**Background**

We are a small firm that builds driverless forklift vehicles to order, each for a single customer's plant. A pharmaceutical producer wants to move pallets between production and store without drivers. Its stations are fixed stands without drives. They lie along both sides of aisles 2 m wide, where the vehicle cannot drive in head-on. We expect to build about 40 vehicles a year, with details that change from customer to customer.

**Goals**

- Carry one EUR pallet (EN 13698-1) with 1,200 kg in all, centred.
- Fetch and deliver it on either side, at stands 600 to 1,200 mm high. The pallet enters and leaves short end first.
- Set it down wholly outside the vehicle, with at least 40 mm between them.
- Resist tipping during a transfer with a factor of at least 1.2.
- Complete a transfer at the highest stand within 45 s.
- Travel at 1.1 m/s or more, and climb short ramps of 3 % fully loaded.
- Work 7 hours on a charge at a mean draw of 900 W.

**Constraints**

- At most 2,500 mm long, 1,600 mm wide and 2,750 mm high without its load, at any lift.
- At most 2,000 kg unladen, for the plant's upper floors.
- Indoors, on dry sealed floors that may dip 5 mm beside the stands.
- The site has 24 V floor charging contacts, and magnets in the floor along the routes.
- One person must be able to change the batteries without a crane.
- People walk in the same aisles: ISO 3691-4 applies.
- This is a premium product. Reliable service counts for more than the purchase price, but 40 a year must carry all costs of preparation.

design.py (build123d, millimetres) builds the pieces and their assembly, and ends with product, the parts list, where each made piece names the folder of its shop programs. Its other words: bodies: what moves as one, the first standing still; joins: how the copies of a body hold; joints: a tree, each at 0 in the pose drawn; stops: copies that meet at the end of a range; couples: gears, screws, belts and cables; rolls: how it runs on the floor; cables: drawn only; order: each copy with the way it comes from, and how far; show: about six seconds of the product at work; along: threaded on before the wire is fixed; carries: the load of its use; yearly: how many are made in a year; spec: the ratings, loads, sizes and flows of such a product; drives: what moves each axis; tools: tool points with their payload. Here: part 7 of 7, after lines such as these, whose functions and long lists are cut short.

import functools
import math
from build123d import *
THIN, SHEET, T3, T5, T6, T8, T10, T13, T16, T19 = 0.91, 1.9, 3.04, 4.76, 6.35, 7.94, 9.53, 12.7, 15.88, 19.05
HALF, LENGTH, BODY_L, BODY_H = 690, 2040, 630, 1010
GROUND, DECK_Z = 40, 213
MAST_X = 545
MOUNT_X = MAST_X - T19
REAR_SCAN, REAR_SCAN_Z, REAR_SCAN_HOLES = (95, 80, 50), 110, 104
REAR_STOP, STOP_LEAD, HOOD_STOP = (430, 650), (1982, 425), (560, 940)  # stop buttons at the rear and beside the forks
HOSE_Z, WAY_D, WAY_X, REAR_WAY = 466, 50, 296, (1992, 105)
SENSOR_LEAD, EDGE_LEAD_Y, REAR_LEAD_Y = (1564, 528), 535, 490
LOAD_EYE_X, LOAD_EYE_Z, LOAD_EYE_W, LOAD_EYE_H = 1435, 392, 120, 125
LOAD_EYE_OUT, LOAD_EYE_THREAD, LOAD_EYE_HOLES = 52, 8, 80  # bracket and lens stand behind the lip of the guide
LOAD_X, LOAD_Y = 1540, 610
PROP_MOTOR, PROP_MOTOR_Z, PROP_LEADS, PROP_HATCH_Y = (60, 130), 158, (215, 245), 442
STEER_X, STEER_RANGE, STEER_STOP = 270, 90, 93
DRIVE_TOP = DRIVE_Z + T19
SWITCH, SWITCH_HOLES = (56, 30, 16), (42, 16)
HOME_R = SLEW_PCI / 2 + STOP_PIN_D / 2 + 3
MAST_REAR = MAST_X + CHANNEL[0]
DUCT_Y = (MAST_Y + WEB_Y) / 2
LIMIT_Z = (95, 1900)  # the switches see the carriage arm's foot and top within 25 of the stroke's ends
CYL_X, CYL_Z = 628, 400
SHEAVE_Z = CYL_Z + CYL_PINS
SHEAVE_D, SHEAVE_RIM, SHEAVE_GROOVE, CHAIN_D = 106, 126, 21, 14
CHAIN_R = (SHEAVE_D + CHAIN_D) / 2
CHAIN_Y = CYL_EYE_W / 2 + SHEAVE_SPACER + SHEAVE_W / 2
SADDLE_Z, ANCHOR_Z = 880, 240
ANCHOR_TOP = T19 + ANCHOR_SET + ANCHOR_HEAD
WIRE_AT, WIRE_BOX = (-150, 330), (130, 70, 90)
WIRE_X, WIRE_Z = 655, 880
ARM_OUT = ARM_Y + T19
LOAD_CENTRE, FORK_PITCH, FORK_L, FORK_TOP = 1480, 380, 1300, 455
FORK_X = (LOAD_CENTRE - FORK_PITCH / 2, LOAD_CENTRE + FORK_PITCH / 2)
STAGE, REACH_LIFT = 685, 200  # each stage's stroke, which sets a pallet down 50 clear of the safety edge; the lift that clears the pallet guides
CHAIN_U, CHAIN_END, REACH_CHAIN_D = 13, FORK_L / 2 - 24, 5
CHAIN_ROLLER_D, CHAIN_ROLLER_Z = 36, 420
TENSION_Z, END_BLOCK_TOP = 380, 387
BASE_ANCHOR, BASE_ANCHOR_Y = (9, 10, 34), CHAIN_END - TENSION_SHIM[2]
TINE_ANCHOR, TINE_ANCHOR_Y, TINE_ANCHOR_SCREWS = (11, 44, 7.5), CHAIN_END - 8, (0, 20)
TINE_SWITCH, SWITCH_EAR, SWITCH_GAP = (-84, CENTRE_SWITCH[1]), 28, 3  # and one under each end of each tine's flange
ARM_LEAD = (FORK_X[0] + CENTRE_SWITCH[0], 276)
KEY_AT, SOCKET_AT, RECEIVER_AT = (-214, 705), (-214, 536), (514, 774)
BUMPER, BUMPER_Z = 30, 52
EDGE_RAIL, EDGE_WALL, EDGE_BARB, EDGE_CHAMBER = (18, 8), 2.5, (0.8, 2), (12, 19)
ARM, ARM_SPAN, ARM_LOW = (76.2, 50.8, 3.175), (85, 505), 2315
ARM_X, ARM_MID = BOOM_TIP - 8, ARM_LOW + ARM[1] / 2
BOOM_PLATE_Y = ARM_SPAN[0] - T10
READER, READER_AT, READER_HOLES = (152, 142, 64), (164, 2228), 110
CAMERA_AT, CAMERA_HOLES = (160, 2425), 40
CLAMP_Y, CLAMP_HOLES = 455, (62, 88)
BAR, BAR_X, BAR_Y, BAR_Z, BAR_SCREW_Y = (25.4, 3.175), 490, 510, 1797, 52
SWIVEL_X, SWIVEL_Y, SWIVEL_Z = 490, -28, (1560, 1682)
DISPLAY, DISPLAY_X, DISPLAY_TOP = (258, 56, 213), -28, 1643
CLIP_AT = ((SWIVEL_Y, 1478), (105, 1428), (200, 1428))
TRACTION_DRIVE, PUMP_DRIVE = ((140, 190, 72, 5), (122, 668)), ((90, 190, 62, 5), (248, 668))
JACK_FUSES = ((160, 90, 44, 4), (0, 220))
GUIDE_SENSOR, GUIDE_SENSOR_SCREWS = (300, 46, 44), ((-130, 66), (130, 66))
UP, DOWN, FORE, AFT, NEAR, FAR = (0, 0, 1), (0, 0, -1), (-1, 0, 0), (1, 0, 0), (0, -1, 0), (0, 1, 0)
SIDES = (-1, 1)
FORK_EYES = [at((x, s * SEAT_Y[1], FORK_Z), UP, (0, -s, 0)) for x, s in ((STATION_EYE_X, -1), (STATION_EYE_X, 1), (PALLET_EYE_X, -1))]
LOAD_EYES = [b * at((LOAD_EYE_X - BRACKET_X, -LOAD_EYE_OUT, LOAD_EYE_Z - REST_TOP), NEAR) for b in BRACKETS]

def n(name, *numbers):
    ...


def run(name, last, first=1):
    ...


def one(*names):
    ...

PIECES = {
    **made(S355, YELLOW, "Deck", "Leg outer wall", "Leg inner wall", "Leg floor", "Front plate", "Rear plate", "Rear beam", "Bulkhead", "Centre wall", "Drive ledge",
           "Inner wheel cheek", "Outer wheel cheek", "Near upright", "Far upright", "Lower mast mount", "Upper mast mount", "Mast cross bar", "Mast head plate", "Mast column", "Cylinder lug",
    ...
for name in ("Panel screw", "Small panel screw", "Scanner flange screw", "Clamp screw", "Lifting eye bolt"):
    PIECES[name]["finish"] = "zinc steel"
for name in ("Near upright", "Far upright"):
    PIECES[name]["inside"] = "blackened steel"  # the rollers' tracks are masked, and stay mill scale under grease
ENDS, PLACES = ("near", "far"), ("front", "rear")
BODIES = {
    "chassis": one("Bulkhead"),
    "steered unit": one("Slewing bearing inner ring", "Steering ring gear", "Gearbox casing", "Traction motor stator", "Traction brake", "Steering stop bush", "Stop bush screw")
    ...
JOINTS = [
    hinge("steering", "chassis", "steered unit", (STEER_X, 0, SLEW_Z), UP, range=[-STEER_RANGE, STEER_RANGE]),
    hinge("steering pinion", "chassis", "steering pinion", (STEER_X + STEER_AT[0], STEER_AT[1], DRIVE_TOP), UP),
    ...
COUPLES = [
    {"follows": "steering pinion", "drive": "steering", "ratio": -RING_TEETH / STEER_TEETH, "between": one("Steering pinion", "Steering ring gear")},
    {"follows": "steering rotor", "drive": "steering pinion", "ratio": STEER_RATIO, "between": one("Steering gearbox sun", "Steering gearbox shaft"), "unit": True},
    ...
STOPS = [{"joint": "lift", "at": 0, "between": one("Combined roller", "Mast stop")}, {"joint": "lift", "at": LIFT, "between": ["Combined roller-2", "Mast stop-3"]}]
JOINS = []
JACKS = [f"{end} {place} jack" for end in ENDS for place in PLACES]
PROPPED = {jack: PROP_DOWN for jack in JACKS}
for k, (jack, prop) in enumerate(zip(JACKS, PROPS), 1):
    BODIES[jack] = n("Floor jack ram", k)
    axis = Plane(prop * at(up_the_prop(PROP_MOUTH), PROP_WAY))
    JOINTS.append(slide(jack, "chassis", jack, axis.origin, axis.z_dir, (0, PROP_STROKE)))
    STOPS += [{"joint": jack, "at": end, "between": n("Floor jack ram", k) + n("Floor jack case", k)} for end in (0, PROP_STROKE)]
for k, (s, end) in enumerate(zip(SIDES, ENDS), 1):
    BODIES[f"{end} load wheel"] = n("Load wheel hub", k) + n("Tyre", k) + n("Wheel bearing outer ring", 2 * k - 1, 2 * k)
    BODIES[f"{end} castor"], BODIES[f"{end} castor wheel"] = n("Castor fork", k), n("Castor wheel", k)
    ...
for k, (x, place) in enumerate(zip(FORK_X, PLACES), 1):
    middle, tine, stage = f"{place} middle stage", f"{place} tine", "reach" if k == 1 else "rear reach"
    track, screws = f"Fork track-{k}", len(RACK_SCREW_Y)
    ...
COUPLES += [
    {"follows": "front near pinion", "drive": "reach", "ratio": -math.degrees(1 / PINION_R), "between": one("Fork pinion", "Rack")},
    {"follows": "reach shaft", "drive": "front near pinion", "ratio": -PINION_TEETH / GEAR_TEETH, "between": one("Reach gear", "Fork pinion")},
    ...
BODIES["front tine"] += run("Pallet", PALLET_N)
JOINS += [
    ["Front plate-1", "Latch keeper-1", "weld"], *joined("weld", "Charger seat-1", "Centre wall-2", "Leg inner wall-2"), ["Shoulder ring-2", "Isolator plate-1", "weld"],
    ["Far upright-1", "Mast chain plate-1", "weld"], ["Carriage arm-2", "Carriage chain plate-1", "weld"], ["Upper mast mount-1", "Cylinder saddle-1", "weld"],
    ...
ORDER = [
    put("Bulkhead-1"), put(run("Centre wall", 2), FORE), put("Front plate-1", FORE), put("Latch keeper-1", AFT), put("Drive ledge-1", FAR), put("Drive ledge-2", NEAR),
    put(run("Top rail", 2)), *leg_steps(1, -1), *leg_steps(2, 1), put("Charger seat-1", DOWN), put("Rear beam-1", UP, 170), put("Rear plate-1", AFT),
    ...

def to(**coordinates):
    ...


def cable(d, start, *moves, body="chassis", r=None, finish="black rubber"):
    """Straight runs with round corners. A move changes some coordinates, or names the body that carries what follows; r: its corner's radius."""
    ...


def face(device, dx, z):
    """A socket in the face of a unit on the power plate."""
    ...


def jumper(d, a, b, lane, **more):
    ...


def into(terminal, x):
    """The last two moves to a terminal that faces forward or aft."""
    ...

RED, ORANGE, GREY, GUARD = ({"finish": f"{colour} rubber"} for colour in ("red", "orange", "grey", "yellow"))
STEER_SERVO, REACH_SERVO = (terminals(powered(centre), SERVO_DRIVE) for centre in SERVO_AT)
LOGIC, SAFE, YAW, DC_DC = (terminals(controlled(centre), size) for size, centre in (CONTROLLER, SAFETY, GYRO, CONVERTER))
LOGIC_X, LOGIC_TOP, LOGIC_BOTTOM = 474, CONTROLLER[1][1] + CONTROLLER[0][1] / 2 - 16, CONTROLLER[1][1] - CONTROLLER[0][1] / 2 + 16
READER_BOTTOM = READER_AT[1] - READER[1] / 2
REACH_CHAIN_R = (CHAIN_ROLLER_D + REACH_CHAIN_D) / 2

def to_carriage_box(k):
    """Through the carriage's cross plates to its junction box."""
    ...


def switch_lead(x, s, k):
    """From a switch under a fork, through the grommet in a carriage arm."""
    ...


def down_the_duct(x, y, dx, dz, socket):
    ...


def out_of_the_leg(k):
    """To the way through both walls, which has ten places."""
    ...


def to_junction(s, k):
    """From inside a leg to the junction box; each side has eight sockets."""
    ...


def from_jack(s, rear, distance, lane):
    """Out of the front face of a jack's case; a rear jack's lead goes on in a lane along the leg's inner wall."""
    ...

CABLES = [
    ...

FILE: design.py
    *[cable(4, (eye.position.X + 17, s * (LOAD_Y + LOAD_EYE_OUT + 6), LOAD_EYE_Z), to(x=SENSOR_LEAD[0]), to(z=335), to(y=s * SENSOR_LEAD[1]), to(z=150), to(x=1300, y=s * 436), to(x=600),
            *to_junction(s, 3), **ORANGE) for s, eye in zip(SIDES, LOAD_EYES)],
    *[cable(5, *from_jack(s, rear, PROP_LEADS[1], 416), *to_junction(s, 4 + rear), **GUARD) for s in SIDES for rear in (0, 1)],
    *[cable(8, *from_jack(s, rear, PROP_LEADS[0], 444), out_of_the_leg(8 + rear), to(y=s * 255), to(x=490, z=JACK_FUSES[1][1] - 12 + 16 * rear), to(y=s * JACK_FUSES[0][0] / 2))
      for s in SIDES for rear in (0, 1)],  # plus and minus, 2 x 2.5 mm2
    *[cable(4, (STOP_LEAD[0], s * STOP_LEAD[1], REAR_STOP[1] - 19), to(z=REAR_WAY[1] + 8), *to_junction(s, 6), **GUARD) for s in SIDES],
    cable(6, (REAR_WAY[0], -REAR_SCAN[1] / 2, REAR_WAY[1] - 6), to(y=-432), *to_junction(-1, 7), **GUARD),
    cable(4, (LENGTH + EDGE_RAIL[1], REAR_LEAD_Y, BUMPER_Z), to(x=2000), to(x=1930, y=432, z=58), to(x=600), *to_junction(1, 7), **GREY),
    *[switch_lead(x, s, k) for s, first in zip(SIDES, (0, 3)) for k, x in enumerate((ARM_LEAD[0], FORK_X[0] + TINE_SWITCH[0], FORK_X[1] - TINE_SWITCH[0]), first)],
    *[cable(4, (eye * Pos(SWITCH[0], 0, SWITCH[2] / 2)).position, (eye * Pos(SWITCH[0] + 35, 0, SWITCH[2] / 2)).position, *to_carriage_box(k), body="carriage", **GREY)
      for k, eye in enumerate(FORK_EYES, 6)],

    cable(5, LOGIC[6], to(x=420), *into(YAW[0], 420), **GREY),
    cable(5, LOGIC[5], to(x=388), to(y=545), to(x=TRACTION_DRIVE[1][0]), to(z=640), face(TRACTION_DRIVE, 0, 640), **GREY),
    jumper(5, face(TRACTION_DRIVE, 30, 610), face(PUMP_DRIVE, -20, 610), 405, **GREY), jumper(5, face(PUMP_DRIVE, 15, 610), REACH_SERVO[3], 398, **GREY),
    jumper(5, REACH_SERVO[3], STEER_SERVO[3], 392, **GREY),
    cable(5, LOGIC[4], to(x=376), to(y=RECEIVER_AT[0], z=920), to(x=70), to(z=RECEIVER_AT[1]), to(x=20), **GREY),
    cable(4, LOGIC[3], to(x=364), to(y=-110, z=915), to(x=55), to(y=0, z=DRIVE_TOP + 8), to(x=STEER_X - HOME_R - SWITCH[0]), **GREY),
    cable(5, LOGIC[2], to(x=352), to(x=33, y=-130), to(y=-60, z=500), to(z=GROUND - 2 + GUIDE_SENSOR[1]), **GREY),
    cable(6, LOGIC[1], to(x=400), to(y=SOCKET_AT[0], z=905), to(x=90), to(z=SOCKET_AT[1]), to(x=26), **GREY),
    cable(5, LOGIC[0], to(x=418), to(y=-225), to(x=470, z=520), to(y=WIRE_AT[0], z=HOSE_Z), to(x=570), to(z=WIRE_AT[1] + WIRE_BOX[2] / 2), **GREY),
    cable(4, (MAST_REAR + 8, ARM_OUT + 3 + SWITCH[0], LIMIT_Z[0]), to(y=331), to(z=893), to(x=415), to(y=95), to(x=LOGIC_X, z=845), to(y=15), **GREY),
    cable(4, (MAST_REAR + 8, ARM_OUT + 3 + SWITCH[0], LIMIT_Z[1]), to(y=331), to(x=600), *down_the_duct(514, 326, 14, 14, -140), **GREY),
    cable(4, (BAR_X, -BAR_Y - T3, BAR_Z - 1), to(y=-300), to(x=BAR_X - 4, y=-200, z=BAR_Z + 6), to(y=200), to(x=BAR_X, y=400, z=BAR_Z - 1), to(y=BAR_Y + T3), **GREY),
    cable(4, (BAR_X, BAR_Y + T3, BAR_Z - 4), to(y=DUCT_Y - 2, z=BAR_Z), *down_the_duct(534, 304, 14, -14, -120), **GREY),
    cable(14, (MAST_X - 23, SWIVEL_Y, SWIVEL_Z[0]), to(z=CLIP_AT[1][1]), to(x=MOUNT_X + T19 / 2, y=60), to(y=CLIP_AT[2][0] + 20), *down_the_duct(518.5, 302, -2, -16, -80)),
    cable(6, (DISPLAY_X + 33, SWIVEL_Y - 12, DISPLAY_TOP + 26), to(x=DISPLAY_X + 84), to(z=DISPLAY_TOP)),
    cable(22, (READER_AT[0] - 10, BOOM_PLATE_Y - 26, READER_BOTTOM), to(z=2095), (510, 310, 1965), (527, 318, 1860), *down_the_duct(527, 318, -4, 4, -30)[1:]),  # corrugated conduit
    cable(10, (ARM_X - ARM[0] / 2 - 28, CLAMP_Y - 50, ARM_MID), to(y=368), to(z=2266), to(y=500, z=2255), to(x=105, z=2160), to(y=345, z=2274), to(y=215, z=2305), to(x=READER_AT[0] - 50, y=150, z=READER_AT[1]),
          to(y=BOOM_PLATE_Y)),
    cable(12, (CAMERA_AT[0] + 40, ARM_SPAN[0] + 80, CAMERA_AT[1]), to(x=215, y=240), to(y=380, z=2290), (125, 330, 2240), (120, 212, 2120), to(y=BOOM_PLATE_Y - 40, z=2108), to(z=READER_BOTTOM)),

    *[cable(CHAIN_D, (CYL_X - CHAIN_R, s * CHAIN_Y, SADDLE_Z + ANCHOR_TOP), "ram", to(z=SHEAVE_Z + CHAIN_R), to(x=CYL_X + CHAIN_R), "carriage", to(z=ANCHOR_Z + ANCHOR_TOP), r=CHAIN_R, finish="blackened steel")
      for s in SIDES],
    *[cable(REACH_CHAIN_D, (x + s * CHAIN_U, s * (BASE_ANCHOR_Y - BASE_ANCHOR[2]), TENSION_Z), f"{place} middle stage",
            to(y=-s * (CHAIN_END + REACH_CHAIN_R), z=CHAIN_ROLLER_Z - REACH_CHAIN_R), to(z=CHAIN_ROLLER_Z + REACH_CHAIN_R),
            f"{place} tine", to(y=s * (TINE_ANCHOR_Y - TINE_ANCHOR[1] / 2)), body="carriage", r=REACH_CHAIN_R, finish="blackened steel") for x, place in zip(FORK_X, PLACES) for s in SIDES],
    cable(1, (WIRE_X, WIRE_AT[0], WIRE_AT[1] + WIRE_BOX[2] / 2), "carriage", to(z=WIRE_Z - 7), finish="stainless steel"),
]

product = {
    "name": "Automated guided pallet vehicle with telescopic forks",
    "yearly": 40,
    "pieces": PIECES,
    "bodies": BODIES,
    "joins": JOINS,
    "joints": JOINTS,
    "couples": COUPLES,
    "stops": STOPS,
    "drives": [
        {"joint": "traction", "by": one("Traction motor stator", "Traction motor rotor"), "rated": 136, "peak": 350, "speed": 600, "brake": True},
        {"joint": "steering", "by": one("Servo motor stator", "Servo motor rotor"), "rated": 300, "peak": 600, "speed": 60},
        {"joint": "lift", "by": one("Lift cylinder barrel", "Lift cylinder rod"), "rated": 18500, "peak": 19500, "speed": 90, "brake": True},
        {"joint": "reach", "by": n("Servo motor stator", 2) + n("Servo motor rotor", 2), "rated": 2000, "peak": 2600, "speed": 150, "brake": True},
        *[{"joint": jack, "by": n("Floor jack case", k) + n("Floor jack ram", k), "rated": 6000, "peak": 8000, "speed": 15, "brake": True}
          for k, jack in enumerate(JACKS, 1)],
    ],
    "tools": [{"on": f"Tine-{k}", "at": [x, 0, FORK_TOP], "payload_kg": 600} for k, x in enumerate(FORK_X, 1)],
    "rolls": {"along": list(FORE), "driven_by": "traction",
              "wheels": [["traction", "Tyre-3"], *[wheel for k, end in enumerate(ENDS, 1) for wheel in ([f"{end} load wheel", f"Tyre-{k}"], [f"{end} castor wheel", f"Castor wheel-{k}"])]]},
    "cables": CABLES,
    "order": ORDER,
    "show": [
        {"move": {"traction": 360}, "seconds": 1.3},
        {"move": {"lift": 600, **PROPPED}, "seconds": 1.1},
        {"move": {"reach": -STAGE}, "seconds": 1.2},
        {"move": {"lift": 520}, "seconds": 0.4},
        {"move": {"reach": 0}, "seconds": 1.1},
        {"move": {"lift": 0, **dict.fromkeys(JACKS, 0)}, "seconds": 0.7},
        {"move": {"steering": 60}, "seconds": 0.5},
    ],
    "carries": [{"on": run("Tine", 2), "newtons": 11800}],
    "spec": {"grams": 1950000, "volts": 24, "watts": 900, "run_hours": 7},
}
